Building managers run data points in workshops, canteens and corridors, where walls are splashed and passers-by pull out cords or plug in their own equipment. They need a lockable, splash-proof wall outlet for two data modules that closes with the patch cords plugged in. While it is locked, nobody should reach the plugs or the fixings. One key opens every outlet, and two come with each. The technician needs both hands for the cords, and the wired modules must stay on the wall when the front comes off.

The outlet covers a round DIN 49073 flush box and uses its screws at 60 mm centres, or wall screws on a 72 mm square around it. The modules, supplied by others, latch into a 14.9 × 19.35 mm cut-out in a 1.5 mm plate. At the middle of one short side, the cut-out has a notch 10 mm wide to 1 mm deep and 6.2 mm wide to 2.2 mm.

The maker moulds plastics and makes small metal hardware, with assembly by hand. Its housing moulds take at most two slides, and it cannot dispense liquid seals. Volume is 30,000 a year.

| Subject | Target or limit |
|---|---|
| Face | 105 mm square at most |
| Depth from wall, key out | 50 mm at most |
| Mass with two keys | 170 g at most |
| Locked, with or without cords | IP44 |
| Housing, if plastic; temperature | V-0; −20 to 70 °C |
| Two 6 mm cords leaving downward | 35 mm straight for plug and boot, then 20 mm bend radius or more |
| Lid stays open by itself | at 90° or more |
| Pull on locked lid, middle of lower edge | 100 N |
| Push at edge of fully open lid | 50 N |
| Torque to turn the key | 0.3 N·m at most |
| Label readable when locked | 35 × 8 mm or more |
| Works cost | €7 at most |

## Design

**Getting two cords out of a shallow box**

The cords set the layout. If the modules face straight out, a cord needs 35 mm for plug and boot, 20 mm for the bend, 3 mm for half its thickness and about 2 mm for the lid. That is 60 mm, so at the 50 mm limit the module plate sinks 10 mm into the wall. A 30 mm module then fills the box to 40 mm before its cable can turn. If the modules face straight down, module and plug take 65 mm of the height. Even at the 105 mm limit, only 40 mm is left for walls, hinge, cord exit and the turn of the fixed cable.

I tilt the plate 45°, with the middle of the cut-outs 1.1 mm behind the wall surface. A cord that runs 39 mm straight and then bends at 20 mm radius has its centre at −1.1 + 27.6 + 5.9 = 32.4 mm from the wall. Its top is at 35.4 mm, under a notch in the lid whose roof is at 36.2 mm. The hollow in front of the modules, with its wall, reaches 13 mm into the flush box, so the outlet always needs that box, even on wall screws.

The wired modules must stay behind when the front comes off, so the housing is in two pieces. A supporting frame goes on the wall with the modules. The front frame is held to it by four 2.9 mm screws in hollow posts, under the lid. The wall slots on the 72 mm square reach 39.3 mm from the middle. Outside them come the edge of the plate at 40.8 mm, the wall gasket and the frame's side, which gives a face of 91 mm.

Both frames and the lid are injection-moulded in V-0 PC-ABS. I expect about 100 g of plastic. Aluminium is more than twice as dense, so the same walls would pass 200 g and break the mass limit. Colour comes from the moulding, without paint, which helps the cost. The front frame's outer walls are 2 to 2.6 mm above the gasket's rebate, the wall plate is 2.2 mm, and the lid's face is 2 to 3.8 mm outside its recesses. The two slides allowed per mould go to the hinge bores, so every other opening has to form along the pull.

**One lock, and not in the middle**

A lock at the middle of the lower edge would hold the lid best. But the cords stand 17 mm apart and leave 11 mm between them, while the lock body is 13.6 mm thick. Two locks would add a second set of lock parts. I put one lock in the lower left corner, 32.5 mm from the middle, which leaves the far corner held only by the lid's stiffness. Nine crossed ribs, 1.4 mm thick, brace the lid against that twist.

The 100 N pull acts 86.5 mm below the hinge axis and the lock sits 72 mm below it, so the lock carries 100 × 86.5 / 72 = 120 N. This goes through the body's flange, the plug's head, a screw and a cam into a ledge of the frame. The cam is 1.52 mm hardened C45. Taking the longest lever, 7.4 mm from the washer's edge to the far side of the ledge, and the 7.5 mm of steel beside its square hole, the stress stays near 310 MPa. That is well under the yield of steel at 36 HRC. The ledge is tied to the bottom wall and has a 20° ramp, which draws the lid onto its seal as the key turns.

For the lock itself I weigh pins against wafers. Pins need drilled bores and turned parts. Wafers are stamped, and their slots come out of the plug's die, so the cost aim decides for six brass wafers in a zinc plug. All outlets share one code, so it is blanked with the key. The body is zinc too, with a reamed bore, and a bowed spring clip holds it in the lid. Two nibs keep it from turning.

**A lid that stays up**

A bottom hinge would let the lid hang open by itself, but it would lie across the cords' way out. So the hinge is at the top, and something has to hold the lid up. A prop would need a hand and stand in front of the plugs. Instead a lobe on the lid's knuckle passes the ridge of a stainless hairpin leaf, 0.46 × 32 mm, and settles behind it at about 110°. With the lid shut, the same leaf bears on the wall side of the axis and presses the lid closed. The lobe is moulded with the lid and adds no piece.

Pushed further, the lid stops on a ramp of the frame at 154°. The contact is only about 7.5 mm from the axis, so 50 N at the edge becomes 50 × 86.5 / 7.5, or about 580 N. The lid is therefore 3.8 mm thick at its root, with six gussets behind. Two bought 3 mm grooved pins bite in the frame's lugs and run in the knuckle's 3.2 mm bore, which narrows to 2 mm behind them.

**Keeping splashes out**

Since liquid seals are ruled out, the foam seals are self-adhesive and cut on steel-rule dies. A 1.2 mm rim on the frame presses 1.1 mm into 3 mm of foam inside the lid. The lid's skirt overlaps that rim, and two notches in the skirt let the gutter drain. The lid foam must be very soft, about 5 kPa at 25%, because firmer foam would lift the corner without a lock. A 10 mm block of the same foam sits under the cords, and they sink between it and the lid's gasket. At the wall, 2 mm of closed-cell foam is squeezed to 1.3 mm. Two drains let out what still gets in, each with a baffle 16 mm wide behind its 8 mm opening. O-rings seal the lock's flange and plug.

The label lies above the rim, so the slots for its snap-in polycarbonate window need no seal.

**Putting it together**

The plug gets its O-ring, springs and wafers, then a key that keeps the wafers in. The lock body goes through the lid and is clipped; gasket, label and window follow. The frame takes its foam and the leaf. The lid is held down while both pins are pressed in. Then the plug slides into its body, and cam, washer and screw go on through the open back, with locking compound. The supporting frame follows, screwed on with the lid open, and the ring with the second key comes last.

**Against the brief**

Face and depth are met, at 91 mm of 105 mm and 43.5 mm of 50 mm. The module cut-outs and screw slots are drawn to the brief's sizes and centres. Mass is estimated at 150 g, to be weighed. The label's 35 × 8 mm is met: the card is 41.2 × 9.6 mm, and about 8.9 mm of its height stays clear of the bevel on the window's upper edge. The cord path fits on paper, with 0.8 mm to spare at the lid's notch but a slight rub on the inner wall of the cord seal's trough, so it is to be tried with real cords. Behind the plate I estimate 31 mm for a module, to be tried with real ones. The frames and lid are of a V-0 grade, and one must still be specified for the window; the temperature range is to be tested.

IP44 is missed at the cord exits as drawn; the rest is to be tested. Without cords, the foams at the exits overlap by only 2 mm in 13 mm, about 15%, and a stiff 1 mm wire might be forced through. The test's 1 N will do it: the foam grips with 5 kPa on 17 mm² of wire, under 0.1 N. Beside a cord it would have to press with about 60 kPa, too much for foam this soft. Each exit needs a hard insert, closed or fitting round the cord, held by the shut lid. Along the top, the skirt covers the rim by only 1.4 mm, so the gasket does the work there. The gap round each baffle is 2.1 mm: it stops a straight wire but not a grain. If the test house counts that, the baffles must stand less than 1 mm from the frame.

Holding open at 110° is to be tested. So is key torque, which I estimate at 0.15 to 0.26 N·m.

The push on the open lid is missed as drawn; the pull is to be tested, with little in hand. I estimate about 50 MPa under the 100 N pull and 53 MPa under the 50 N push, against a yield near 55 MPa, and more at the sharp gusset roots. There the push passes the yield, so the lid's root must grow outward, by an amount to be worked out, and the gussets need rounded feet. The yield also falls toward 70 °C, where the pull may pass it too, so the lid must be sized for both loads there. The far corner gives about 4 mm under 20 N, where the rim is 4.7 mm high. Under 100 N it may come clear of the rim. That is the price of one lock, and too high: the corner clears the rim at 20 × 4.7 / 4, or about 24 N. A hook there must catch on a slide that the cam drives, at some cost and with 0.04 N·m of key torque to spare.

The pins' centres lie only 1.2 diameters from the lugs' outside, so I will look for cracks on first samples. In a bore of one width, a punch could drive both from the side, 16.2 mm inward and out of the lugs, and the lid would come off. Nobody should get in, so the knuckle's bore narrows 1 mm behind the pins' inner ends and stops them. It can't simply end there, as a solid knuckle would sink in the mould and spoil the lobe. Over the narrow bore the lobe is still up to 4.4 mm thick, so I will look for sinks too. The step catches only 0.5 mm of a pin's edge, and a hammer may break it. A punch still reaches the pins while the lid is locked, which the brief rules out, so the holes in the frame's sides need covers.

Cost is not yet worked out against the €7. One lock, stamped wafers, a shared key code, unpainted mouldings and die-cut seals serve it.

Four changes are not in the model that follows, and all hold up its release: the inserts at the cord exits, the far corner's catch, the lid's stronger root and the covers over the pins. Next:

1. Lay out the far corner's catch and check the key's torque.
2. Size the lid for the push and the pull, at 70 °C too.
3. Draw the exits' inserts, and try the wire at them with and without cords.
4. Draw the pins' covers, and try a punch on them.
5. Work out the cost with all four changes.

design.py (build123d, millimetres) builds the pieces and their assembly, and ends with product, the parts list, where each made piece names the folder of its shop programs. Its other words: bodies: what moves as one, the first standing still; joins: how the copies of a body hold; joints: a tree, each at 0 in the pose drawn; after: joints that move first; holds_by: the pair that keeps a setting, or hand, or load; flexible: thin and springy; stops: copies that meet at the end of a range; followers: pushed along until they touch; springs: their two ends; order: each copy with the way it comes from, and how far; show: about six seconds of the product at work; stands: false if it is held, hung or bolted down; mounted: what a wall, door or bench holds; comes_out: pulls right out; slack: loose by nature, but captive; along: threaded on before the wire is fixed; bends: pressed aside as the other moves; in_place: wound, tied or threaded where it sits; yearly: how many are made in a year; spec: the ratings, loads, sizes and flows of such a product; aside: pushed off its place meanwhile.

FILE: design.py
"""Lockable splash-proof wall outlet for two data modules, flush version."""
from math import atan2, cos, degrees, radians, sin, tan

from build123d import *


# Housing pieces: origin on the wall at the middle of the face, y up, z out of the wall.
SIZE, CORNER, DEPTH = 91, 5.5, 30.5
WALL, WEB, RIB, COVE, DRAFT, FINE_DRAFT, PLAY = 2, 1.5, 1.2, 0.8, 1, 0.5, 0.3
DECK_Z = DEPTH - WALL
SIDE_T, REBATE_W, REBATE_Z = 2.6, 89.2, 1.3  # the frame's sides and their land for the wall gasket
RIM_W, RIM_TOP, RIM_R = 84.6, 22.5, 2.6  # splash rim inside the lid's skirt
OPENING_W, OPENING_TOP = 42, 18  # way to the plugs
CORD_W, CORD_FLOOR, CORD_ROOF = 7.5, 26.6, 36.2  # notches for two patch cords of 6 mm
DRAIN_PITCH, DRAIN_W, DRAIN_Z, WEEP_H = 48, 8, 5, 1.5  # drains of the housing and of the gutter round its rim
BAFFLE_W = 2 * DRAIN_W  # covers a drain against a straight 1 mm wire (IP4X)
SCREW_GRID, POST_CORE = (70, 24, 2, 2), 16.5  # housing screws and their posts

LID_W, LID_CORNER, LID_BEVEL = 90, 5, (2.5, 1)
FACE_Z, CREASE_Y, CROWN_Y, CROWN_Z, FOOT_Z = 37.2, -4, -31.5, 40.2, 39.5
PAD_W, PAD_H, PAD_Y, PAD_RISE = 71, 12, -14.4, 0.4
WINDOW_W, WINDOW_H, WINDOW_Y, WINDOW_T = 44, 10, 30, 1.2
TAB_W, TAB_H, TAB_PITCH = 2, 0.3, 26
NAIL_R, NAIL_Y, NAIL_DEEP, LIP_W, LIP_BEVEL = 8.6, 28.5, 2, 11, 0.7  # nail recess and the window's lip
ROOT_T, SKIRT_T, INSIDE_TILT = 3.8, 1.6, 3  # the lid's wall at its hinge, its skirt and its flat inside
BRACE_T, BRACE_Z, GUSSETS = 1.4, DEPTH + 0.4, (7, 0, 6, 1)  # ribs in the lid
BRACES = (((-28, 19), (29, -38)), ((-10, 19), (39, -30)), ((10, 19), (39, -10)), ((-39, 9), (0, -30)), ((-23, -30), (39, -30)),
          ((28, 19), (-21, -30)), ((10, 19), (-23, -14)), ((-10, 19), (-39, -10)), ((39, 9), (0, -30)))  # their ends
LEG_W, LEG_T, LEG_SLOT, BARB, CATCH = 6, 1.1, 1.9, 0.5, 2.6  # the window's snap legs
LABEL_W, LABEL_H, LABEL_T = 41.2, 9.6, 0.3

HINGE_Y, HINGE_Z, KNUCKLE_W, KNUCKLE_R, NOTCH_R = 41.5, 28, 50, 3.5, 3.9
LUG_R = NOTCH_R - PLAY  # the lugs run on inside the frame as round bosses
PIN_D, PIN_L, PIN_X, PIN_GRIP = 3, 24, 17.5, 9  # length, inner end and grip
PIN_RIDGES, PIN_BORE = 3.2, PIN_D + 0.2  # the ridges bite into the frame, the plain end runs in the lid
PIN_STOP_D, PIN_STOP_X = 2, PIN_X - 1  # the lid's bore narrows here and stops a pin that is driven inward
LOBE_OFFSET, LOBE_RAMP, LOBE_NOSE, STAY_ANGLE = 0.7, 45, 0.6, 110  # cam on the knuckle that holds the lid open
LEAF_W, LEAF_T, LEAF_R, LEAF_SLOPE, LEAF_PRELOAD = 32, 0.46, 1.9, 2, 1.3  # hairpin lid spring
RIDGE_TURN, RIDGE_L, TOOTH, TOOTH_Z = 50, 2.8, 0.4, (25, 27)  # its bent tip and the teeth on its edges
POCKET_W, POCKET_Y, POCKET_TOP, POCKET_Z = LEAF_W + 0.5, 32.5, 42.4, 10.8  # the leaf's pocket
LID_STOP, STOP_RAMP = 154, 63.5  # the lid's top lies flat on the ramp behind the knuckle

PLATE_W, PLATE_T = 81.6, 2.2  # supporting frame, with room for its gate's stub inside the wall gasket
HOOD_W, HOOD_Y, HOOD_Z, PORT_TILT, PORT_PITCH = 38, 5, 8, 45, 17  # the gable and its ridge
SCOOP_Y, SCOOP_Z = -20.5, -11.5  # reaches into a DIN 49073 flush box, so that the cords can bend
PORT_W, PORT_H, PORT_T, PORT_FOOT = 14.9, 19.35, 1.5, -22.5
PORT_NOTCHES = ((10, 1), (6.2, 2.2))  # part of that cut-out, through the plate
WALL_PITCH, WALL_SLOT = 72, (7.2, 5)  # wall screws
BOX_PITCH, BOX_SLOT = 60, (7, 3.6)  # screws of a DIN 49073 flush box
GASKET_BAND, WALL_GASKET_T, LID_GASKET_T, LID_SQUEEZE = 3, 2, 3, 1.1  # foam gaskets
SEAL_W, SEAL_H, SEAL_T, SEAL_Y, SEAL_Z = 32, 5.5, 10, -42.8, 26.1  # cord seal and the floor of its trough

# Lock pieces: origin at the middle of the lock's face, y up, z toward the key.
LOCK_X, LOCK_Y, LOCK_Z = -32.5, -30.5, 43.5
BOSS_D, FLANGE_D, FLANGE_T, HEAD_D, HEAD_T = 20, 15.3, 2.5, 13, 1.5
COLLAR_L, COLLAR_SEAT, COLLAR_CORD, COLLAR_RING = 5.9, 13.1, 1.5, 4  # the flange runs on into the lid, with an O-ring
BODY_D, BODY_FLATS, BODY_L, BORE_D = 13.6, 12.6, 23, 10
NIB_W, NIB_SPAN = 3, 14.8  # two nibs behind the flange key the body to the lid
CHANNEL_W, CHANNEL_R, CHANNEL_END, LEAD_IN = 5, 5.9, 16.5, 30
SEAT_D, SEAT_DEEP, GROOVE_FLATS = 19, 8.5, 11.6
CLIP_W, CLIP_L, CLIP_T, CLIP_R, CLIP_SLOPE, CLIP_Y = 15, 15, 0.38, 2, 5, 1.5
CLIP_RISE, CLIP_PRELOAD = CLIP_L / 2 * tan(radians(CLIP_SLOPE)), 6
GROOVE_W = PLAY + CLIP_RISE + CLIP_T
PLUG_D, PLUG_L, SQUARE, SQUARE_L = BORE_D - 0.2, BODY_L + PLAY, 5, 1.3
TAP_D, TAP_DEEP, DRILL_D, DRILL_DEEP = 3, 6.2, 2.5, 7.1
ORING_SEAT, ORING_CORD, ORING_DEEP = 7.6, 1.5, 20
CAM_T, CAM_W, CAM_REACH, CAM_HUB = 1.52, 8, 12, 6.6
LOCK_TURN, LUG_ARC = 90, 40  # locked, the cam points to the lid's middle; unlocked, upward
CAM_DRAW = 0.05  # the locked cam presses on its ledge and holds the lid's skirt on the frame
LEDGE_R, LEDGE_T, LEDGE_L, LEDGE_RAMP, LEDGE_Z = 8.5, 2.4, 32, 20, LOCK_Z - PLUG_L - CAM_DRAW
WAFER_D, WAFER_W, WAFER_T, WAFER_SILL, WAFER_TAB = PLUG_D, 4.4, 0.91, 3.75, 3.4
WAFER_CORNER = 0.4  # leads a wafer into the bore when the key tilts in its keyway
SPRING_D, SPRING_WIRE, SPRING_L, SPRING_FREE, SPRING_X, SPRING_TOP = 1.4, 0.15, 3.2, 5.5, 3, 2

# Key: origin between its shoulders, x along the blade.
KEY_T, BLADE_L, BLADE_W, TIP_W, SHANK_L, SHANK_W = 1.9, 15, 5.8, 1.2, 5.3, 7.4
BOW_END, BOW_W, BOW_NECK_W, BOW_END_W, BOW_BEVEL = 24.5, 18, 11.4, 15, (1.4, 0.3)
BOW_R, EYE_X, EYE_D = 1.5, 19.3, 5
CUTS = {"A": 1.7, "B": 2.3, "C": 2.9}  # half the blade's width in a cut
CODE, FIRST_CUT, CUT_PITCH, CUT_FLAT = "BCBABA", 2.6, 2.1, 1.1
FLUTE_Y, FLUTE_DEEP, FLUTE_TIP, FLUTE_RUNOUT = 1.5, 0.45, 0.6, 4.5  # depths at shoulder and tip
KEYWAY_W, KEYWAY_H, KEYWAY_L = KEY_T + 0.5, BLADE_W + 0.2, BLADE_L + 0.4
RING_R, RING_WIRE, RING_PITCH, RING_ARC = 11.4, 0.8, 0.85, 470

ABOVE = (Align.CENTER, Align.MIN)
BELOW = (Align.CENTER, Align.MAX)
BEHIND = (Align.CENTER, Align.CENTER, Align.MAX)
PORT_PLANE = Plane(Location((0, HOOD_Y, HOOD_Z), (PORT_TILT, 0, 0)))
HINGE_PLANE = Plane.YZ.shift_origin((0, HINGE_Y, HINGE_Z))
INSIDE = Plane(Location((0, 0, FACE_Z - WALL + CREASE_Y * tan(radians(INSIDE_TILT))), (-INSIDE_TILT, 0, 0)))


def level(z):
    return Plane.XY.offset(z)


def band(width, y0, y1, radius, mode=Mode.ADD):
    """A rounded rectangle on the centre line, from y0 up to y1."""
    with BuildSketch(mode=Mode.PRIVATE) as sketch:
        with Locations((0, y0)):
            RectangleRounded(width, y1 - y0, radius, align=ABOVE)
    add(sketch.sketch, mode=mode)


def sink(depth, taper=FINE_DRAFT, mode=Mode.ADD):
    """Extrudes the last sketch toward -z, narrowing with the draft."""
    prism = extrude(amount=depth, taper=taper, mode=Mode.PRIVATE)
    mirror(prism, Plane(prism.faces().sort_by(Axis.Z)[0]), mode=mode)


def polar(r, angle):
    return r * cos(radians(angle)), r * sin(radians(angle))


def notches(pitch, width, mouth, floor, reach):
    """Two rounded notches in from the bottom edge, open at z = mouth."""
    depth = abs(floor - mouth)
    with BuildPart() as pair:
        with BuildSketch(Plane.XZ.offset(SIZE / 2 + 1)) as outline:
            with Locations((0, mouth)), GridLocations(pitch, 0, 2, 1):
                Trapezoid(width, depth, 87, rotation=0 if floor > mouth else 180, align=ABOVE)
            fillet(outline.vertices().filter_by_position(Axis.Y, floor - 0.1, floor + 0.1), min(depth / 2, 2.8))
        extrude(amount=-reach - 1)
    return pair.part


def drains():
    return notches(DRAIN_PITCH, DRAIN_W, 0, DRAIN_Z, 2 * SIDE_T)


def cord_trough():
    """The room for the cord seal, and the cords' notches in the walls on both sides of it."""
    with BuildPart() as trough:
        with BuildSketch(level(FACE_Z)):
            band(SEAL_W, SEAL_Y, SEAL_Y + SEAL_H, 0.5)
        sink(FACE_Z - SEAL_Z)
        add(notches(PORT_PITCH, CORD_W + 0.5, FACE_Z, CORD_FLOOR, SIZE / 2 + SEAL_Y + SEAL_H + WALL))
    return trough.part


def frame_room():
    with BuildPart() as room:
        with BuildSketch():
            RectangleRounded(SIZE - 2 * SIDE_T, SIZE - 2 * SIDE_T, CORNER - SIDE_T)
        extrude(amount=DECK_Z, taper=DRAFT)
        fillet(room.edges().group_by(Axis.Z)[-1], COVE)
        with BuildSketch():
            RectangleRounded(REBATE_W, REBATE_W, CORNER - (SIZE - REBATE_W) / 2)
        extrude(amount=REBATE_Z)
    return room.part


def make_frame():
    trough_top, notch_floor = SEAL_Y + SEAL_H + RIB, HINGE_Y - NOTCH_R - PLAY
    with BuildPart() as frame:
        with BuildSketch():
            RectangleRounded(SIZE, SIZE, CORNER)
        extrude(amount=FACE_Z, taper=DRAFT)
        # The front: a flat deck, with the round of the hinge lugs along its top
        with BuildSketch(Plane.YZ) as side:
            Polygon((-SIZE, 0), (SIZE, 0), (SIZE, HINGE_Z), (HINGE_Y, HINGE_Z), (HINGE_Y, DEPTH), (-SIZE, DEPTH), align=None)
            with Locations((HINGE_Y, HINGE_Z)):
                Circle(LUG_R)
            fillet(side.vertices().group_by(Axis.Y)[-1].sort_by(Axis.X)[-1], 0.8)
        extrude(amount=SIZE, both=True, mode=Mode.INTERSECT)
        fillet(frame.edges().filter_by_position(Axis.Z, DECK_Z, FACE_Z).sort_by(Axis.Y)[0], 0.6)
        # The room inside, less the walls round the pins, the knuckle, the leaf and the cord seal
        with BuildPart(mode=Mode.SUBTRACT):
            add(frame_room())
            with BuildSketch(HINGE_PLANE):
                Circle(LUG_R)
                Polygon((-LUG_R, 0), (0, -LUG_R), (LUG_R, -LUG_R), (LUG_R, LUG_R), (-LUG_R, LUG_R), align=None)
            extrude(amount=SIZE / 2, both=True, mode=Mode.SUBTRACT)
            for width, y, z in ((KNUCKLE_W, notch_floor, HINGE_Z - NOTCH_R), (POCKET_W, POCKET_Y, POCKET_Z)):
                with BuildSketch(level(DECK_Z)):
                    band(width + 2 * WEB, y - WEB, SIZE, WEB)
                sink(DECK_Z + WEB - z, mode=Mode.SUBTRACT)
            with BuildSketch(level(DECK_Z)):
                band(SEAL_W + 2 * RIB, -SIZE, trough_top, RIB)
            sink(DECK_Z + RIB - SEAL_Z, mode=Mode.SUBTRACT)
        # Notch for the knuckle, the ramp that stops the open lid, pocket for the leaf, holes for the pins
        with BuildSketch(level(DEPTH + WALL)):
            band(KNUCKLE_W + 2 * PLAY, notch_floor, SIZE, 0.4)
        sink(DEPTH + WALL + NOTCH_R - HINGE_Z, mode=Mode.SUBTRACT)
        with BuildSketch(HINGE_PLANE):
            Polygon((0, 0), polar(3 * NOTCH_R, -STOP_RAMP), (3 * NOTCH_R, 0), align=None)
        extrude(amount=(KNUCKLE_W + PLAY) / 2, both=True, mode=Mode.SUBTRACT)
        with BuildSketch(level(DEPTH)):
            band(POCKET_W, POCKET_Y, POCKET_TOP, 0.2)
        sink(DEPTH - POCKET_Z, mode=Mode.SUBTRACT)
        with BuildSketch(Plane((0, HINGE_Y, HINGE_Z))):
            Polygon((0, 0), (SIZE / 2, 0), (SIZE / 2, PIN_BORE / 2), (KNUCKLE_W / 2 + PIN_GRIP, PIN_D / 2),
                    (0, PIN_D / 2), align=None)
            mirror(about=Plane.YZ)
        revolve(axis=Axis((0, HINGE_Y, HINGE_Z), (1, 0, 0)), mode=Mode.SUBTRACT)
        # Splash rim that presses into the lid's gasket and runs behind the cord seal
        with BuildPart():
            with BuildSketch(level(DEPTH)):
                band(RIM_W, -RIM_W / 2, RIM_TOP, RIM_R)
                band(RIM_W - 2 * RIB, RIB - RIM_W / 2, RIM_TOP - RIB, RIM_R - RIB, Mode.SUBTRACT)
            extrude(amount=FACE_Z - DEPTH, taper=FINE_DRAFT)
            with BuildSketch(level(DEPTH)):
                band(SEAL_W + 2 * RIB, (RIB - RIM_W) / 2, trough_top, RIB / 2)
            extrude(amount=FACE_Z - DEPTH, taper=FINE_DRAFT)
            split(bisect_by=INSIDE.offset(LID_SQUEEZE - LID_GASKET_T), keep=Keep.BOTTOM)
        # Ledge that the cam turns behind, tied to the bottom wall, with a ramp that draws the lid in
        with BuildSketch(level(DECK_Z)):
            with Locations((LOCK_X + LEDGE_R + LEDGE_T / 2, WALL - SIZE / 2)):
                RectangleRounded(LEDGE_T, LEDGE_L, COVE, align=ABOVE)
        sink(DECK_Z - LEDGE_Z)
        with Locations(Location((LOCK_X + LEDGE_R, LOCK_Y + CAM_W / 2, LEDGE_Z), (LEDGE_RAMP, 0, 0))):
            Box(3 * LEDGE_T, LEDGE_L / 2 + 1, LEDGE_R, align=(Align.CENTER, Align.MIN, Align.MAX), mode=Mode.SUBTRACT)
        # Opening for the plugs, the lock and its unlocked cam; screw holes, cord trough and drains
        with BuildSketch(level(DEPTH)):
            band(OPENING_W, trough_top, OPENING_TOP, 6)
            with Locations((LOCK_X, LOCK_Y)):
                Circle(LEDGE_R)
                RectangleRounded(CAM_W + 2, CAM_REACH + 1, WALL, align=ABOVE)
            with GridLocations(*SCREW_GRID):
                Circle(3.3 / 2)
        extrude(amount=-WALL - COVE, mode=Mode.SUBTRACT)
        add([cord_trough(), drains()], mode=Mode.SUBTRACT)
    return frame.part


def lid_room():
    """The hollow of the lid, whose floor is one sloping plane under the gasket, and the notches in its skirt."""
    with BuildPart() as room:
        with BuildSketch(level(DEPTH)):
            band(LID_W - 2 * SKIRT_T, SKIRT_T - LID_W / 2, HINGE_Y - NOTCH_R, LID_CORNER - SKIRT_T)
        extrude(amount=CROWN_Z - DEPTH, taper=DRAFT)
        with BuildSketch(Plane.YZ):
            root, slope = FACE_Z - ROOT_T, tan(radians(INSIDE_TILT))
            knee = CREASE_Y + (ROOT_T - WALL) / slope
            Polygon((-SIZE, 0), (SIZE, 0), (SIZE, root), (knee, root), (-SIZE, root + (knee + SIZE) * slope), align=None)
        extrude(amount=SIZE, both=True, mode=Mode.INTERSECT)
        add(notches(PORT_PITCH, CORD_W, DEPTH, CORD_ROOF, 2 * SKIRT_T))
        add(notches(DRAIN_PITCH, DRAIN_W, DEPTH, DEPTH + WEEP_H, 2 * SKIRT_T))
    return room.part

def make_lid():
    slope = atan2(CROWN_Z - FACE_Z, CREASE_Y - CROWN_Y)
    pad_plane = Plane(Location((0, PAD_Y, FACE_Z + (CREASE_Y - PAD_Y) * tan(slope)), (-degrees(slope), 0, 0)))
    with BuildPart() as lid:
        # Flat above, swelling over the cords
        with BuildSketch(level(DEPTH)):
            band(LID_W, -LID_W / 2, HINGE_Y, LID_CORNER)
        extrude(amount=CROWN_Z + 1 - DEPTH, taper=DRAFT)
        with BuildSketch(Plane.YZ) as side:
            Polygon((-SIZE / 2, 0), (SIZE / 2, 0), (SIZE / 2, FACE_Z), (CREASE_Y, FACE_Z), (CROWN_Y, CROWN_Z),
                    (-SIZE / 2, FOOT_Z), align=None)
            fillet(side.vertices().filter_by_position(Axis.X, CROWN_Y - 1, CREASE_Y + 1), 25)
        extrude(amount=SIZE, both=True, mode=Mode.INTERSECT)
        front = lid.faces().filter_by(lambda f: f.normal_at().Z > 0.9).sort_by(Axis.Y)[-1]
        chamfer(front.edges().sort_by(Axis.Y)[-1], *LID_BEVEL, reference=front)
        with BuildSketch(pad_plane):
            SlotOverall(PAD_W, PAD_H)
        extrude(amount=PAD_RISE, both=True)
        chamfer(lid.edges(Select.LAST).group_by(pad_plane.location.z_axis)[-1], 0.3)
        with Locations((LOCK_X, LOCK_Y, LOCK_Z - FLANGE_T)):
            Cone(BOSS_D / 2, FLANGE_D / 2 + 1, 2.5, align=BEHIND)
        fillet(lid.edges().sort_by(Axis.Z)[-1], 0.8)
        add(lid_room(), mode=Mode.SUBTRACT)
        # Crossed ribs against twisting, and gussets behind the label that carry the hinge's load
        for start, end in BRACES:
            with BuildSketch(level(FACE_Z)):
                SlotCenterPoint((Vector(start) + end) / 2, end, BRACE_T)
            sink(FACE_Z - BRACE_Z)
        with BuildSketch(*[Plane.YZ.offset(place.position.X) for place in GridLocations(*GUSSETS)]):
            top, root = HINGE_Y - NOTCH_R, FACE_Z - ROOT_T
            Polygon((top + 1, BRACE_Z), (top + 1, root + 1), (RIM_TOP, root + 1), (top - 3, BRACE_Z), align=None)
        extrude(amount=BRACE_T / 2, both=True)
        # Knuckle, with a lobe that lifts the leaf and then rests behind its ridge
        with BuildSketch(HINGE_PLANE):
            Circle(KNUCKLE_R)
            Polygon((-KNUCKLE_R, 0), (-1, 0), (-1, NOTCH_R), (-NOTCH_R, NOTCH_R), (-NOTCH_R, DEPTH - HINGE_Z), align=None)
        extrude(amount=KNUCKLE_W / 2, both=True)
        with BuildSketch(HINGE_PLANE) as lobe:
            heel = LOBE_OFFSET + KNUCKLE_R * tan(radians(LOBE_RAMP / 2))
            point = heel + (KNUCKLE_R + LOBE_NOSE) / tan(radians(LOBE_RAMP))
            Polygon((-KNUCKLE_R, 0), (-KNUCKLE_R, -heel), (LOBE_NOSE, -point), (LOBE_NOSE, 0), align=None)
            fillet(lobe.vertices().sort_by(Axis.Y)[1], KNUCKLE_R)
            fillet(lobe.vertices().sort_by(Axis.Y)[0], LOBE_NOSE)
        extrude(amount=LEAF_W / 2 - 0.5, both=True)
        # Relief for the frame's lugs, and a stepped bore right through with a lead-in for each pin
        for side in (-1, 1):
            with BuildSketch(HINGE_PLANE.offset(side * KNUCKLE_W / 2)):
                Rectangle(2 * NOTCH_R, 6 * NOTCH_R, rotation=LID_STOP - DRAFT)
            extrude(amount=side * SIZE / 2, mode=Mode.SUBTRACT)
            with Locations(Location((side * KNUCKLE_W / 2, HINGE_Y, HINGE_Z), (0, side * 90, 0))):
                CounterSinkHole(PIN_BORE / 2, PIN_BORE / 2 + 0.4, KNUCKLE_W / 2 - PIN_STOP_X)
        with Locations(Location((0, HINGE_Y, HINGE_Z), (0, 90, 0))):
            Cylinder(PIN_STOP_D / 2, KNUCKLE_W, mode=Mode.SUBTRACT)
        # Label recess, tab notches, snap slots with seats for the barbs, and a nail recess that reaches under the window
        with BuildSketch(level(FACE_Z)):
            with Locations((0, WINDOW_Y)):
                Rectangle(WINDOW_W, WINDOW_H)
            with Locations((0, WINDOW_Y - WINDOW_H / 2)), GridLocations(TAB_PITCH, 0, 2, 1):
                Rectangle(TAB_W + PLAY, 2 * TAB_H)
        extrude(amount=-WINDOW_T - LABEL_T, mode=Mode.SUBTRACT)
        with BuildSketch(level(FACE_Z)):
            with Locations((0, WINDOW_Y)), GridLocations(WINDOW_W - LEG_SLOT, 0, 2, 1):
                Rectangle(LEG_SLOT, LEG_W + PLAY)
        extrude(amount=-ROOT_T, mode=Mode.SUBTRACT)
        with Locations((0, WINDOW_Y, FACE_Z - CATCH - 0.1)), GridLocations(WINDOW_W, 0, 2, 1):
            Box(LEG_SLOT, LEG_W + PLAY, WALL, align=BEHIND, mode=Mode.SUBTRACT)
        with BuildPart(mode=Mode.SUBTRACT):
            with Locations((0, NAIL_Y, FACE_Z)):
                Cone(NAIL_R - 0.6, NAIL_R, NAIL_DEEP, align=BEHIND)
            split(bisect_by=Plane.ZX.offset(WINDOW_Y + WINDOW_H / 2 - WALL))
        # Seat for the lock's clip, bore for its O-ring, and its hole with two flats and two notches
        with BuildSketch(level(LOCK_Z - SEAT_DEEP + 3)):
            with Locations((LOCK_X, LOCK_Y)):
                Circle(SEAT_D / 2)
                Rectangle(CLIP_W, SIZE, mode=Mode.INTERSECT)
        sink(3, DRAFT)
        with Locations((LOCK_X, LOCK_Y, LOCK_Z)):
            Cylinder((FLANGE_D + 0.2) / 2, COLLAR_L, align=BEHIND, mode=Mode.SUBTRACT)
        with BuildSketch(level(LOCK_Z - COLLAR_L)):
            with Locations((LOCK_X, LOCK_Y)):
                Circle((BODY_D + 0.2) / 2)
                Rectangle(BODY_FLATS + 0.2, SEAT_D, mode=Mode.INTERSECT)
                Rectangle(NIB_W + 0.2, NIB_SPAN + 0.2)
        sink(SEAT_DEEP - COLLAR_L, mode=Mode.SUBTRACT)
    return lid.part


def hood(inset):
    """The gable over the modules, or with an inset the room under it."""
    rise = HOOD_Z - inset / cos(radians(PORT_TILT))
    with BuildPart() as gable:
        with BuildSketch():
            Rectangle(HOOD_W - 2 * inset, SIZE)
        extrude(amount=DEPTH, taper=DRAFT)
        with BuildSketch(Plane.YZ) as side:
            Polygon((HOOD_Y - rise, 0), (HOOD_Y + rise, 0), (HOOD_Y, rise), align=None)
            fillet(side.vertices().sort_by(Axis.Y)[-1], 2.3 - inset)
        extrude(amount=SIZE, both=True, mode=Mode.INTERSECT)
    return gable.part


def scoop(wall):
    """The hollow in front of the ports, or with a wall its outside."""
    top = PLATE_T + COVE - wall
    with BuildPart() as hollow:
        with BuildSketch(level(top)):
            band(HOOD_W - 2 * (PORT_T - wall), SCOOP_Y - wall, HOOD_Y, COVE + wall)
        sink(top + wall - SCOOP_Z, DRAFT)
        split(bisect_by=PORT_PLANE.offset(-wall))
    return hollow.part

def make_supporting_frame():
    """The wall plate, with a half-sunk slope for the modules and four screw posts."""
    with BuildPart() as support:
        with BuildSketch():
            RectangleRounded(PLATE_W, PLATE_W, WALL)
        extrude(amount=PLATE_T)
        add(hood(0))
        with Locations((0, 0, DECK_Z)), GridLocations(*SCREW_GRID):
            Cone(3.8, 3.2, DECK_Z, align=BEHIND)
        plate_front = support.faces().filter_by(Axis.Z).sort_by(Axis.Z)[1]
        fillet(plate_front.inner_wires().edges(), COVE)
        # Baffles over the frame's drains
        with BuildSketch(level(PLATE_T)):
            with Locations((0, -PLATE_W / 2)), GridLocations(DRAIN_PITCH, 0, 2, 1):
                Rectangle(BAFFLE_W, WEB, align=ABOVE)
        extrude(amount=DRAIN_Z, taper=DRAFT)
        # Slots for wall screws or the screws of a flush box
        with BuildSketch():
            with PolarLocations(WALL_PITCH / 2 / cos(radians(45)), 4, 45):
                SlotOverall(*WALL_SLOT)
            with PolarLocations(BOX_PITCH / 2, 4):
                SlotOverall(*BOX_SLOT, rotation=90)
        extrude(amount=PLATE_T, mode=Mode.SUBTRACT)
        # The slope runs on from the gable into the scoop, and has two module cut-outs
        add(scoop(PORT_T))
        add(scoop(0), mode=Mode.SUBTRACT)
        add(hood(PORT_T), mode=Mode.SUBTRACT)
        with BuildSketch(PORT_PLANE):
            with Locations((0, PORT_FOOT)), GridLocations(PORT_PITCH, 0, 2, 1):
                Rectangle(PORT_W, PORT_H, align=ABOVE)
                for notch in PORT_NOTCHES:
                    Rectangle(*notch, align=BELOW)
        extrude(amount=-PORT_T, mode=Mode.SUBTRACT)
        # The screw posts are hollow
        with Locations((0, 0, POST_CORE)), GridLocations(*SCREW_GRID):
            Cone(2.2, 1.8, POST_CORE, align=BEHIND, mode=Mode.SUBTRACT)
        with Locations((0, 0, DECK_Z)), GridLocations(*SCREW_GRID):
            Cone(1.1, 1.22, DECK_Z - POST_CORE, align=BEHIND, mode=Mode.SUBTRACT)
    return support.part


def make_window():
    end = (WINDOW_W - PLAY) / 2
    with BuildPart() as window:
        with BuildSketch():
            Rectangle(2 * end, WINDOW_H - PLAY)
            with Locations((0, (PLAY - WINDOW_H) / 2)), GridLocations(TAB_PITCH, 0, 2, 1):
                Rectangle(TAB_W, 2 * TAB_H)
        extrude(amount=-WINDOW_T)
        # The top edge is bevelled from behind, so that a nail gets under it
        with Locations(Location((0, (WINDOW_H - PLAY) / 2, -WINDOW_T), (45, 0, 0))):
            Box(LIP_W, 2 * LIP_BEVEL * cos(radians(45)), 2 * LIP_BEVEL * cos(radians(45)), mode=Mode.SUBTRACT)
        # Both faces of each barb slope: it snaps in, and lets go when the pane is lifted
        with BuildSketch(Plane.XZ):
            Polygon((end, 0), (end - LEG_T, 0), (end - LEG_T, -CATCH - 1.8), (end - 0.1, -CATCH - 1.8),
                    (end + BARB, -CATCH - BARB - 0.2), (end + BARB, -CATCH - BARB), (end, -CATCH), align=None)
            mirror(about=Plane.YZ)
        extrude(amount=LEG_W / 2, both=True)
    return window.part


def make_label():
    with BuildPart() as label:
        with BuildSketch():
            RectangleRounded(LABEL_W, LABEL_H, 0.5)
        extrude(amount=LABEL_T)
    return label.part


def make_wall_gasket():
    """At its free thickness; it sticks in the frame's rebate, which squeezes it onto the wall."""
    width = REBATE_W - 0.2
    with BuildPart() as gasket:
        with BuildSketch():
            RectangleRounded(width, width, CORNER - (SIZE - width) / 2)
            RectangleRounded(width - 2 * GASKET_BAND, width - 2 * GASKET_BAND, WEB, mode=Mode.SUBTRACT)
        extrude(amount=WALL_GASKET_T)
    return gasket.part


def make_lid_gasket():
    """At its free thickness; it lies over the splash rim, and is wider where it meets the cord seal."""
    with BuildPart() as gasket:
        with BuildSketch():
            for grow, mode in (((GASKET_BAND - RIB) / 2, Mode.ADD), (-(GASKET_BAND + RIB) / 2, Mode.SUBTRACT)):
                band(RIM_W + 2 * grow, -RIM_W / 2 - grow, RIM_TOP + grow, RIM_R + grow, mode)
            band(SEAL_W + 2 * GASKET_BAND, SEAL_Y, SEAL_Y + SEAL_H + RIB, 1)
        extrude(amount=LID_GASKET_T)
    return gasket.part


def make_cord_seal():
    """At its free thickness; the lid's gasket presses on it, and the cords sink in between the two."""
    with BuildPart() as seal:
        with BuildSketch():
            band(SEAL_W, 0, SEAL_H, 0.5)
        extrude(amount=SEAL_T)
    return seal.part


def leaf_line():
    """The hairpin's middle line as it sits: along the pocket's floor, up its back, under the lobe, and down to its tip."""
    back, bend = POCKET_Z + LEAF_T / 2, LEAF_R + LEAF_T / 2
    lower = [(POCKET_Y + LEAF_T / 2 + (DEPTH - z) * tan(radians(FINE_DRAFT)), z) for z in (DEPTH - PLAY, back)]
    touch = Vector(HINGE_Y, HINGE_Z - LOBE_OFFSET) + polar(KNUCKLE_R + LEAF_T / 2, 180 + LEAF_SLOPE)
    ridge = touch + polar(bend * tan(radians(RIDGE_TURN / 2)), 90 + LEAF_SLOPE)
    tip = ridge + polar(RIDGE_L, 90 + LEAF_SLOPE + RIDGE_TURN)
    return [*lower, (ridge.X + (ridge.Y - back) * tan(radians(LEAF_SLOPE)), back), (ridge.X, ridge.Y), (tip.X, tip.Y)]


def make_lid_spring():
    with BuildPart() as leaf:
        with BuildSketch(Plane.YZ):
            with BuildLine():
                FilletPolyline(*leaf_line(), radius=LEAF_R + LEAF_T / 2)
            trace(line_width=LEAF_T)
        extrude(amount=LEAF_W / 2, both=True)
        # A tooth on each edge of the lower leg bites into the pocket's side
        with BuildSketch(Location((0, POCKET_Y, DEPTH), (90 + FINE_DRAFT, 0, 0))):
            start, end = (z - DEPTH for z in TOOTH_Z)
            Polygon((-LEAF_W / 2, start), (LEAF_W / 2, start), (LEAF_W / 2 + TOOTH, end), (-LEAF_W / 2 - TOOTH, end), align=None)
        extrude(amount=-LEAF_T)
    return leaf.part


def ring_groove(seat, cord, deep):
    """The groove for an O-ring round a lock piece."""
    with BuildPart() as groove:
        with BuildSketch(level(-deep)):
            Circle(seat / 2 + cord)
            Circle(seat / 2, mode=Mode.SUBTRACT)
        extrude(amount=0.7 * cord, both=True)
    return groove.part


def make_lock_body(cored=False):
    """With cored, as it leaves the die: the bore still tapered."""
    throat, flare = BORE_D / 2 - 0.6, tan(radians(LEAD_IN))
    with BuildPart() as body:
        Cylinder(FLANGE_D / 2, COLLAR_L, align=BEHIND)
        fillet(body.edges().sort_by(Axis.Z)[-1], 0.6)
        add(ring_groove(COLLAR_SEAT, COLLAR_CORD, COLLAR_RING), mode=Mode.SUBTRACT)
        with BuildSketch(level(-COLLAR_L)):
            Circle(BODY_D / 2)
            Rectangle(BODY_FLATS, FLANGE_D, mode=Mode.INTERSECT)
        sink(BODY_L - COLLAR_L)
        # Nibs for the lid's notches; they end short of the clip
        with BuildSketch(level(-COLLAR_L)):
            Rectangle(NIB_W, NIB_SPAN)
        sink(SEAT_DEEP - PLAY - COLLAR_L)
        # Stop lug for the cam
        with BuildSketch(Plane.XZ.rotated((0, 0, 270 - (LOCK_TURN + LUG_ARC) / 2))):
            with Locations((BORE_D / 2 + 0.2, -BODY_L)):
                Rectangle(1.3, 1.8, align=(Align.MIN, Align.MAX))
        revolve(revolution_arc=LUG_ARC)
        # Grooves for the clip
        with Locations((0, 0, PLAY - SEAT_DEEP)), GridLocations(GROOVE_FLATS + 2, 0, 2, 1):
            Box(2, BODY_D, GROOVE_W, align=BEHIND, mode=Mode.SUBTRACT)
        # Two channels for the wafers and a recess for the plug's head; both lead the O-ring into the bore
        with BuildPart(mode=Mode.SUBTRACT):
            with BuildSketch():
                Circle(CHANNEL_R)
                Rectangle(CHANNEL_W, FLANGE_D, mode=Mode.INTERSECT)
            sink(CHANNEL_END)
            Cone(throat, throat + CHANNEL_END * flare, CHANNEL_END, align=BEHIND, mode=Mode.INTERSECT)
        Cylinder((HEAD_D + PLAY) / 2, HEAD_T, align=BEHIND, mode=Mode.SUBTRACT)
        Cone(throat, throat + 3.2 * flare, 3.2, align=BEHIND, mode=Mode.SUBTRACT)
        if cored:
            Cone(BORE_D / 2 - 0.55, BORE_D / 2 - 0.12, BODY_L, align=BEHIND, mode=Mode.SUBTRACT)
        else:
            Hole(BORE_D / 2)
    return body.part


def cut_depth(i):
    return FIRST_CUT + i * CUT_PITCH


def wafer_place(i):
    """All wafers ride on the key's upper edge and spring out downward; their springs stand right and left in turn."""
    return Location((0, 0, -cut_depth(i)), (0, 180 * i, 0))


def wafer_throw(i):
    """How far a wafer moves out before the channel's floor stops it."""
    return CHANNEL_R - (cut_depth(i) + WAFER_T / 2) * tan(radians(FINE_DRAFT)) - WAFER_D / 2


def wafer_lift(i):
    """How far the highest cut that passes a wafer lifts it."""
    return max(CUTS[cut] for cut in CODE[i:]) - CUTS[CODE[i]]


def spring_pocket():
    with BuildPart() as pocket:
        with BuildSketch(level(-BORE_D / 2)):
            with Locations((SPRING_X - 0.2, 0)):
                RectangleRounded(SPRING_D + 0.7, SPRING_D + 0.25, 0.5)
        extrude(amount=BORE_D / 2 + SPRING_TOP, taper=FINE_DRAFT)
    return Rot(-90, 0, 0) * pocket.part


def wafer_slot():
    with BuildPart() as slot:
        with BuildSketch(level(-BORE_D / 2)):
            Rectangle(WAFER_W + 0.25, WAFER_T + 0.25)
        extrude(amount=BORE_D / 2, taper=FINE_DRAFT)
        mirror(about=Plane.XY)
    return Rot(-90, 0, 0) * slot.part


def keyway():
    """The key's passage with four wards, and the dimple that leads its tip in."""
    with BuildPart() as way:
        with BuildSketch():
            Rectangle(KEYWAY_W, KEYWAY_H)
        sink(KEYWAY_L)
        with GridLocations(KEYWAY_W, 2 * FLUTE_Y, 2, 2):
            Cone(0.48, 0.34, KEYWAY_L, align=BEHIND, mode=Mode.SUBTRACT)
        Cone(0.5, 2.3, 0.7, align=BEHIND)
    return way.part


def make_plug(cored=False):
    """With cored, as it leaves the die: a tapered lead in place of the tapped hole."""
    with BuildPart() as plug:
        Cylinder(HEAD_D / 2, HEAD_T, align=BEHIND)
        fillet(plug.edges().sort_by(Axis.Z)[-1], 0.3)
        Cylinder(PLUG_D / 2, PLUG_L, align=BEHIND)
        with BuildSketch(level(-PLUG_L)):
            RectangleRounded(SQUARE, SQUARE, 0.8)
        extrude(amount=-SQUARE_L)
        for i in range(len(CODE)):
            add(wafer_place(i) * wafer_slot(), mode=Mode.SUBTRACT)
            add(wafer_place(i) * spring_pocket(), mode=Mode.SUBTRACT)
        add(keyway(), mode=Mode.SUBTRACT)
        # Groove for the O-ring that seals the bore and keeps the plug where it is turned
        add(ring_groove(ORING_SEAT, ORING_CORD, ORING_DEEP), mode=Mode.SUBTRACT)
        with BuildSketch(Plane.XZ.shift_origin((0, 0, -PLUG_L - SQUARE_L))):
            lead = [(1.1, 0), (0.9, TAP_DEEP), (0, TAP_DEEP)]
            tapped = [(TAP_D / 2, 0), (TAP_D / 2, TAP_DEEP), (DRILL_D / 2, TAP_DEEP),
                      (DRILL_D / 2, DRILL_DEEP), (0, DRILL_DEEP + 0.3 * DRILL_D)]
            Polygon((0, 0), *(lead if cored else tapped), align=None)
        revolve(mode=Mode.SUBTRACT)
    return plug.part


def make_wafer(cut):
    with BuildPart() as wafer:
        with BuildSketch() as outline:
            Circle(WAFER_D / 2)
            Rectangle(WAFER_W, BORE_D, mode=Mode.INTERSECT)
            fillet(outline.vertices(), WAFER_CORNER)
            with Locations((0, SPRING_TOP - SPRING_L)):
                Rectangle(WAFER_TAB, 1.3, align=(Align.MIN, Align.MAX))
            fillet(outline.vertices().filter_by_position(Axis.Y, -WAFER_SILL, 0), 0.1)
            band(KEYWAY_W, -WAFER_SILL, CUTS[cut], 0.2, Mode.SUBTRACT)
        extrude(amount=WAFER_T / 2, both=True)
    return wafer.part


def make_wafer_spring():
    with BuildPart() as spring:
        with BuildSketch():
            Circle(SPRING_D / 2)
            Circle(SPRING_D / 2 - SPRING_WIRE, mode=Mode.SUBTRACT)
        extrude(amount=SPRING_L)
    return spring.part


def clip_outline():
    """A fork whose two nibs spring past the grooves of the lock body."""
    with BuildSketch() as fork:
        RectangleRounded(CLIP_W, CLIP_L, 0.8)
        with BuildSketch(mode=Mode.SUBTRACT):
            with Locations((0, -CLIP_Y)):
                Circle(BODY_D / 2)
                Rectangle(CLIP_W, CLIP_L, align=BELOW)
                Rectangle(GROOVE_FLATS + 0.1, 2 * CLIP_L, mode=Mode.INTERSECT)
        with Locations((0, -CLIP_Y - 4.4)), GridLocations(GROOVE_FLATS + 0.8, 0, 2, 1):
            Circle(0.7)
    return fork.sketch


def make_lock_clip():
    with BuildPart() as clip:
        with BuildSketch(Plane.YZ):
            with BuildLine():
                FilletPolyline((-CLIP_L, 2 * CLIP_RISE), (0, 0), (CLIP_L, 2 * CLIP_RISE), radius=CLIP_R + CLIP_T / 2)
            trace(line_width=CLIP_T)
        extrude(amount=CLIP_W, both=True)
        extrude(clip_outline(), amount=CLIP_R, both=True, mode=Mode.INTERSECT)
    return clip.part


def make_cam():
    half = (LOCK_TURN + LUG_ARC) / 2
    with BuildPart() as cam:
        with BuildSketch():
            Circle(CAM_HUB)
            Polygon((0, 0), *[polar(CAM_REACH, 270 + a) for a in (-half, 0, half)], align=None, mode=Mode.SUBTRACT)
            Circle(BORE_D / 2)
            band(CAM_W, 0, CAM_REACH, 2)
            RectangleRounded(SQUARE + 0.2, SQUARE + 0.2, 0.8, mode=Mode.SUBTRACT)
        extrude(amount=CAM_T)
    return cam.part


def bitting():
    """One edge of the blade from the shoulder to the last cut: a flat for each wafer, and ramps between them."""
    start = [(0, BLADE_W / 2), (cut_depth(-1) + CUT_FLAT / 2, BLADE_W / 2)]
    return start + [(cut_depth(i) + side * CUT_FLAT / 2, CUTS[cut]) for i, cut in enumerate(CODE) for side in (-1, 1)]

def bow_rim():
    """The corners of the bow's bevelled edge, clockwise from neck to neck."""
    half = [(-BOW_END, BOW_END_W / 2), (-EYE_X, BOW_W / 2), (-SHANK_L, BOW_NECK_W / 2)]
    return [(x, -y) for x, y in half[::-1]] + half


def key_outline():
    """The flat key, with the same code on both edges of its blade."""
    half = [(-SHANK_L, SHANK_W / 2), (0, SHANK_W / 2), *bitting(), (BLADE_L, TIP_W / 2)]
    with BuildSketch() as outline:
        Polygon(*[(x, -y) for x, y in half], *half[::-1], *bow_rim()[::-1], align=None)
        fillet(outline.vertices().filter_by(lambda v: abs(v.Y) > SHANK_W / 2 + 1), BOW_R)
        with Locations((-EYE_X, 0)):
            Circle(EYE_D / 2, mode=Mode.SUBTRACT)
    return outline.sketch


def make_key():
    width, drop = BOW_BEVEL
    with BuildPart() as key:
        extrude(key_outline(), amount=KEY_T / 2)
        # Bevel round the bow
        with BuildLine() as rim:
            FilletPolyline(*bow_rim(), radius=BOW_R)
        with BuildSketch(Plane(rim.wire() @ 0, x_dir=(0, 0, 1), z_dir=rim.wire() % 0)):
            Polygon((KEY_T / 2 - 2 * drop, -width), (KEY_T / 2, -width), (KEY_T / 2, width), align=None)
        sweep(path=rim.wire(), mode=Mode.SUBTRACT)
        # Two flutes for the wards, deeper toward the tip and running out in the shank
        with BuildSketch(Plane.YZ, mode=Mode.PRIVATE) as flutes:
            with Locations((0, KEY_T / 2 - FLUTE_DEEP)), GridLocations(2 * FLUTE_Y, 0, 2, 1):
                RegularPolygon(1, 4, align=ABOVE)
        extrude(flutes.sketch, amount=BLADE_L, dir=(BLADE_L, 0, FLUTE_DEEP - FLUTE_TIP), mode=Mode.SUBTRACT)
        extrude(flutes.sketch, amount=SHANK_L, dir=(-FLUTE_RUNOUT, 0, FLUTE_DEEP), mode=Mode.SUBTRACT)
        mirror(about=Plane.XY)
    return key.part


def make_key_ring():
    with BuildPart() as ring:
        with BuildLine():
            coil = Helix(RING_PITCH, RING_PITCH * RING_ARC / 360, RING_R)
        with BuildSketch(Plane(coil @ 0, z_dir=coil % 0)):
            Circle(RING_WIRE / 2)
        sweep(is_frenet=True)
    return ring.part


def make_hinge_pin():
    """ISO 8742: three grooves throw up ridges over the middle third."""
    with BuildPart() as pin:
        Cylinder(PIN_D / 2, PIN_L)
        chamfer(pin.edges().filter_by(GeomType.CIRCLE), 0.3)
        with PolarLocations(PIN_RIDGES / 2 - 0.4, 3):
            Cylinder(0.4, PIN_L / 3)
    return pin.part


def make_screw(d, length, head_d, point):
    """A pan head screw with a cross recess."""
    with BuildPart() as screw:
        with BuildSketch():
            Circle(head_d / 2)
        extrude(amount=2.4)
        fillet(screw.edges().sort_by(Axis.Z)[-1], 1.2)
        Cylinder(d / 2, length, align=BEHIND)
        chamfer(screw.edges().sort_by(Axis.Z)[0], point)
        with BuildSketch(level(2.4)):
            Rectangle(3, 0.7)
            Rectangle(0.7, 3)
        extrude(amount=-1.5, mode=Mode.SUBTRACT)
    return screw.part


def make_o_ring(seat, cord):
    """As it sits in its groove."""
    with BuildPart() as ring:
        Torus((seat + cord) / 2, cord / 2)
    return ring.part


def make_washer():
    with BuildPart() as washer:
        with BuildSketch():
            Circle(7 / 2)
            Circle(3.2 / 2, mode=Mode.SUBTRACT)
        extrude(amount=0.5)
    return washer.part


HOUSING = Location((0, 0, SIZE / 2), (90, 0, 0))
LOCK = HOUSING * Pos(LOCK_X, LOCK_Y, LOCK_Z)
CAM_BACK = LOCK * Location((0, 0, -PLUG_L - CAM_T), (0, 0, -LOCK_TURN))
KEY = LOCK * Rot(0, 90, 0)
WAFERS = [LOCK * wafer_place(i) for i in range(len(CODE))]
RING = Pos(-33.5, -72.3, 8) * Rot(0, 0, 49) * Rot(41, 0, 146)
SPARE_EYE = Location((-41, -81, 8.7), (-97, -45, 164))

if __name__ == "__main__":
    wafers = {cut: make_wafer(cut) for cut in CUTS}
    key, pin, spring = make_key(), make_hinge_pin(), make_wafer_spring()
    screw = make_screw(2.9, 13, 5.5, 1.1)
    assembly = Compound(children=[
        HOUSING * make_frame(),  # Frame-1
        HOUSING * make_supporting_frame(),  # Supporting frame-1
        HOUSING * make_wall_gasket(),  # Wall gasket-1
        HOUSING * Pos(0, SEAL_Y, SEAL_Z) * make_cord_seal(),  # Cord seal-1
        *[HOUSING * Pos(0, 0, DEPTH) * place * screw for place in GridLocations(*SCREW_GRID)],  # Housing screw
        HOUSING * make_lid_spring(),  # Lid spring-1
        *[HOUSING * Location((s * (PIN_X + PIN_L / 2), HINGE_Y, HINGE_Z), (0, 90, 0)) * pin for s in (-1, 1)],  # Hinge pin
        HOUSING * make_lid(),  # Lid-1
        HOUSING * INSIDE.location * Pos(0, 0, -LID_GASKET_T) * make_lid_gasket(),  # Lid gasket-1
        HOUSING * Pos(0, WINDOW_Y, FACE_Z - WINDOW_T - LABEL_T) * make_label(),  # Label-1
        HOUSING * Pos(0, WINDOW_Y, FACE_Z) * make_window(),  # Window-1
        LOCK * make_lock_body(),  # Lock body-1
        LOCK * Pos(0, 0, -COLLAR_RING) * make_o_ring(COLLAR_SEAT, COLLAR_CORD),  # Flange O-ring-1
        LOCK * Pos(0, CLIP_Y, -SEAT_DEEP - CLIP_RISE - CLIP_T / 2) * make_lock_clip(),  # Lock clip-1
        LOCK * make_plug(),  # Plug-1
        LOCK * Pos(0, 0, -ORING_DEEP) * make_o_ring(ORING_SEAT, ORING_CORD),  # O-ring-1
        WAFERS[0] * wafers[CODE[0]],  # Wafer B-1
        WAFERS[1] * wafers[CODE[1]],  # Wafer C-1
        WAFERS[2] * wafers[CODE[2]],  # Wafer B-2
        WAFERS[3] * wafers[CODE[3]],  # Wafer A-1
        WAFERS[4] * wafers[CODE[4]],  # Wafer B-3
        WAFERS[5] * wafers[CODE[5]],  # Wafer A-2
        *[place * Location((SPRING_X, SPRING_TOP, 0), (90, 0, 0)) * spring for place in WAFERS],  # Wafer spring
        CAM_BACK * make_cam(),  # Cam-1
        CAM_BACK * Rot(180, 0, 0) * make_washer(),  # Cam washer-1
        CAM_BACK * Rot(180, 0, 0) * Pos(0, 0, 0.5) * make_screw(TAP_D, 6, 5.6, 0.35),  # Cam screw-1
        KEY * key,  # Key-1
        RING * make_key_ring(),  # Key ring-1
        SPARE_EYE * Pos(EYE_X, 0) * key,  # Key-2
    ])


def at(place, x=0, y=0, z=0):
    return list((place * Pos(x, y, z)).position)


PLASTIC, GREY = "PC-ABS V0", "#c5c7c4 plastic"
SPRING_STEEL = "stainless spring steel 301"
WAFER_COPIES = [f"Wafer {cut}-{CODE[:i + 1].count(cut)}" for i, cut in enumerate(CODE)]
FRONT, BACK, DOWN = [0, -1, 0], [0, 1, 0], [0, 0, -1]
product = {
    "name": "Lockable splash-proof wall outlet for two data modules",
    "yearly": 30000,

    "pieces": {
        "Frame": {"folder": "frame", "material": PLASTIC, "finish": GREY},
        "Lid": {"folder": "lid", "material": PLASTIC, "finish": GREY},
        "Supporting frame": {"folder": "supporting_frame", "material": PLASTIC, "finish": GREY},
        "Window": {"folder": "window", "material": "PC", "finish": "clear"},
        "Label": {"folder": "label", "material": "card", "finish": "#d9d5e6 card"},
        "Wall gasket": {"folder": "wall_gasket", "material": "foam", "finish": "grey rubber"},  # closed-cell EPDM
        "Lid gasket": {"folder": "lid_gasket", "material": "foam", "finish": "grey rubber"},  # very soft EPDM, 5 kPa
        "Cord seal": {"folder": "cord_seal", "material": "foam", "finish": "grey rubber"},  # very soft EPDM, 5 kPa
        "Lid spring": {"folder": "lid_spring", "material": SPRING_STEEL, "finish": "stainless steel", "flexible": True},
        "Lock body": {"folder": "lock_body", "material": "zinc", "finish": "nickel"},
        "Lock clip": {"folder": "lock_clip", "material": SPRING_STEEL, "finish": "stainless steel", "flexible": True},
        "Plug": {"folder": "plug", "material": "zinc", "finish": "nickel",
                 "threads": [{"male": False, "d": TAP_D, "pitch": 0.5, "from": [0, 0, -PLUG_L - SQUARE_L],
                              "to": [0, 0, TAP_DEEP - PLUG_L - SQUARE_L]}]},
        **{f"Wafer {cut}": {"folder": f"wafer_{cut.lower()}", "material": "brass C260", "finish": "brass"} for cut in CUTS},
        "Wafer spring": {"folder": "wafer_spring", "material": "stainless steel 304", "finish": "stainless steel"},
        "Cam": {"folder": "cam", "material": "steel C45", "finish": "zinc steel"},
        "Key": {"folder": "key", "material": "brass C260", "finish": "nickel"},
        "Key ring": {"folder": "key_ring", "material": SPRING_STEEL, "finish": "stainless steel"},
        "Hinge pin": {"bought": "grooved pin ISO 8742 3 x 24, stainless", "material": "stainless steel 304", "finish": "stainless steel"},
        "Housing screw": {"bought": "TAPPING 2.9x13", "material": "stainless steel 304", "finish": "stainless steel"},
        "Cam screw": {"bought": "ISO7045 M3x6"},
        "O-ring": {"bought": "ORING 7.5x1.5", "material": "rubber NBR"},
        "Flange O-ring": {"bought": "ORING 13x1.5", "material": "rubber NBR"},
        "Cam washer": {"bought": "ISO7089 M3"},
    },
    "bodies": {
        "housing": ["Frame-1"],
        "lid": ["Lid-1", "Lid gasket-1", "Label-1", "Window-1", "Lock body-1", "Flange O-ring-1", "Lock clip-1"],
        "plug": ["Plug-1", "O-ring-1", "Cam-1", "Cam washer-1", "Cam screw-1", *[f"Wafer spring-{i + 1}" for i in range(len(CODE))]],
        **{f"wafer {i + 1}": [copy] for i, copy in enumerate(WAFER_COPIES)},
        "key": ["Key-1"], "ring": ["Key ring-1"], "spare key": ["Key-2"],
    },
    "joins": [
        ["Hinge pin-1", "Frame-1", "press"], ["Hinge pin-2", "Frame-1", "press"],
        ["Wall gasket-1", "Frame-1", "glue"], ["Cord seal-1", "Frame-1", "glue"], ["Lid gasket-1", "Lid-1", "glue"],
        ["Window-1", "Lid-1", "snap"], ["Lock clip-1", "Lock body-1", "snap"],
        ["Cam screw-1", "Plug-1", "glue"],  # screwed in with thread-locking compound
    ],
    "joints": [
        {"name": "lid", "type": "hinge", "on": "housing", "moves": "lid", "at": at(HOUSING, 0, HINGE_Y, HINGE_Z),
         "axis": [-1, 0, 0], "range": [0, LID_STOP], "after": {"lock": LOCK_TURN}, "holds_by": ["Lid spring-1", "Lid-1"]},
        {"name": "lock", "type": "hinge", "on": "lid", "moves": "plug", "at": at(LOCK), "axis": FRONT,
         "range": [0, LOCK_TURN], "holds_by": ["O-ring-1", "Lock body-1"]},
        # The key comes out, and the wafers move, only with the plug in its locked place
        {"name": "key", "type": "slide", "on": "plug", "moves": "key", "at": at(LOCK), "axis": FRONT,
         "range": [0, BLADE_L + 3], "comes_out": True},
        *[{"name": f"wafer {i + 1}", "type": "slide", "on": "plug", "moves": f"wafer {i + 1}", "at": at(place),
           "axis": DOWN, "range": [-wafer_lift(i), wafer_throw(i)]}
          for i, place in enumerate(WAFERS)],
        {"name": "ring", "type": "hinge", "on": "key", "moves": "ring", "at": at(KEY, -EYE_X), "axis": [-0.9, -0.3, 0.4], "slack": True},
        {"name": "spare key", "type": "hinge", "on": "ring", "moves": "spare key", "at": at(SPARE_EYE),
         "axis": [-0.1, 0.7, 0.7], "slack": True},
    ],
    "stops": [
        {"joint": "lid", "at": 0, "between": ["Lid-1", "Frame-1"]},
        {"joint": "lid", "at": LID_STOP, "between": ["Lid-1", "Frame-1"]},
        {"joint": "lock", "at": 0, "between": ["Cam-1", "Lock body-1"]},
        {"joint": "lock", "at": LOCK_TURN, "between": ["Cam-1", "Lock body-1"]},
        {"joint": "key", "at": 0, "between": ["Key-1", "Plug-1"]},
        *[{"joint": f"wafer {i + 1}", "at": wafer_throw(i), "between": [copy, "Lock body-1"]} for i, copy in enumerate(WAFER_COPIES)],
    ],
    "followers": [{"joint": f"wafer {i + 1}", "between": [copy, "Key-1"], "toward": 1} for i, copy in enumerate(WAFER_COPIES)],
    "springs": [{"copy": f"Wafer spring-{i + 1}", "from": ["plug", at(place, SPRING_X, SPRING_TOP)],
                 "to": [f"wafer {i + 1}", at(place, SPRING_X, SPRING_TOP - SPRING_L)]} for i, place in enumerate(WAFERS)],
    "bends": [["Lid spring-1", "Lid-1"]],
    "order": [
        {"group": "plug", "steps": [
            {"put": ["Plug-1"]},
            {"put": ["O-ring-1"], "from": BACK, "travel": 8},
            # The plug lies with its pockets up, and a thumb presses the wafers in while the key enters
            *[{"put": [name], "from": DOWN, "travel": 12}
              for i, copy in enumerate(WAFER_COPIES) for name in (f"Wafer spring-{i + 1}", copy)],
            {"put": ["Key-1"], "from": FRONT, "travel": 18, "aside": {copy: [0, 0, wafer_lift(0) + 0.05] for copy in WAFER_COPIES}}]},
        {"group": "lock body", "steps": [{"put": ["Lock body-1"]}, {"put": ["Flange O-ring-1"], "from": BACK, "travel": 23}]},
        {"group": "window", "steps": [{"put": ["Window-1"]}, {"put": ["Label-1"], "from": BACK, "travel": 8}]},
        {"group": "lid", "steps": [
            {"put": ["Lid-1"]},
            {"put": ["@lock body"], "from": FRONT, "travel": 26},
            {"put": ["Lock clip-1"], "path": [[0, 0, 12], [0, 25, 0]]},
            {"put": ["Lid gasket-1"], "from": BACK, "travel": 25},
            {"put": ["@window"], "from": FRONT, "travel": 10}]},
        {"put": ["Frame-1"]},
        {"put": ["Wall gasket-1"], "from": BACK, "travel": 5},
        {"put": ["Cord seal-1"], "from": FRONT, "travel": 14},
        {"put": ["Lid spring-1"], "from": FRONT, "travel": 30},
        {"put": ["@lid"], "from": FRONT, "travel": 20},
        {"put": ["Hinge pin-1"], "from": [-1, 0, 0], "travel": 30},
        {"put": ["Hinge pin-2"], "from": [1, 0, 0], "travel": 30},
        {"put": ["@plug"], "from": FRONT, "travel": 28},
        {"put": ["Cam-1"], "from": BACK, "travel": 25},
        {"put": ["Cam washer-1"], "from": BACK, "travel": 25},
        {"put": ["Cam screw-1"], "from": BACK, "travel": 28},
        {"put": ["Supporting frame-1"], "from": BACK, "travel": 32},
        # The lid is unlocked and stands open while these screws are driven
        {"put": [f"Housing screw-{i + 1}" for i in range(4)], "from": FRONT, "travel": 18},
        {"put": ["Key ring-1"], "in_place": "wound"},
        {"put": ["Key-2"], "along": "Key ring-1"},
    ],
    "show": [
        {"move": {"key": BLADE_L + 3}, "seconds": 0.7},
        {"move": {"key": 0}, "seconds": 0.7},
        {"move": {"lock": LOCK_TURN, "ring": -90, "spare key": 10}, "seconds": 0.9},
        {"move": {"lid": STAY_ANGLE, "ring": -110, "spare key": 95}, "seconds": 1.6},
        {"move": {"lid": 0, "ring": -90, "spare key": 10}, "seconds": 1.4},
        {"move": {"lock": 0, "ring": 0, "spare key": 0}, "seconds": 0.9},
    ],
    "stands": False,
    "mounted": ["Supporting frame-1"],
    "spec": {"ip": 44, "size": [None, None, SIZE],
             "mates": [["Supporting frame-1", f"holes {pitch}"] for pitch in (WALL_PITCH, BOX_PITCH)],
             "loads": [{"joint": "lid", "newtons": 50},
                       {"on": "Lid-1", "newtons": 100, "way": FRONT, "at": at(HOUSING, 0, -LID_W / 2, DEPTH + WALL)}]},
}
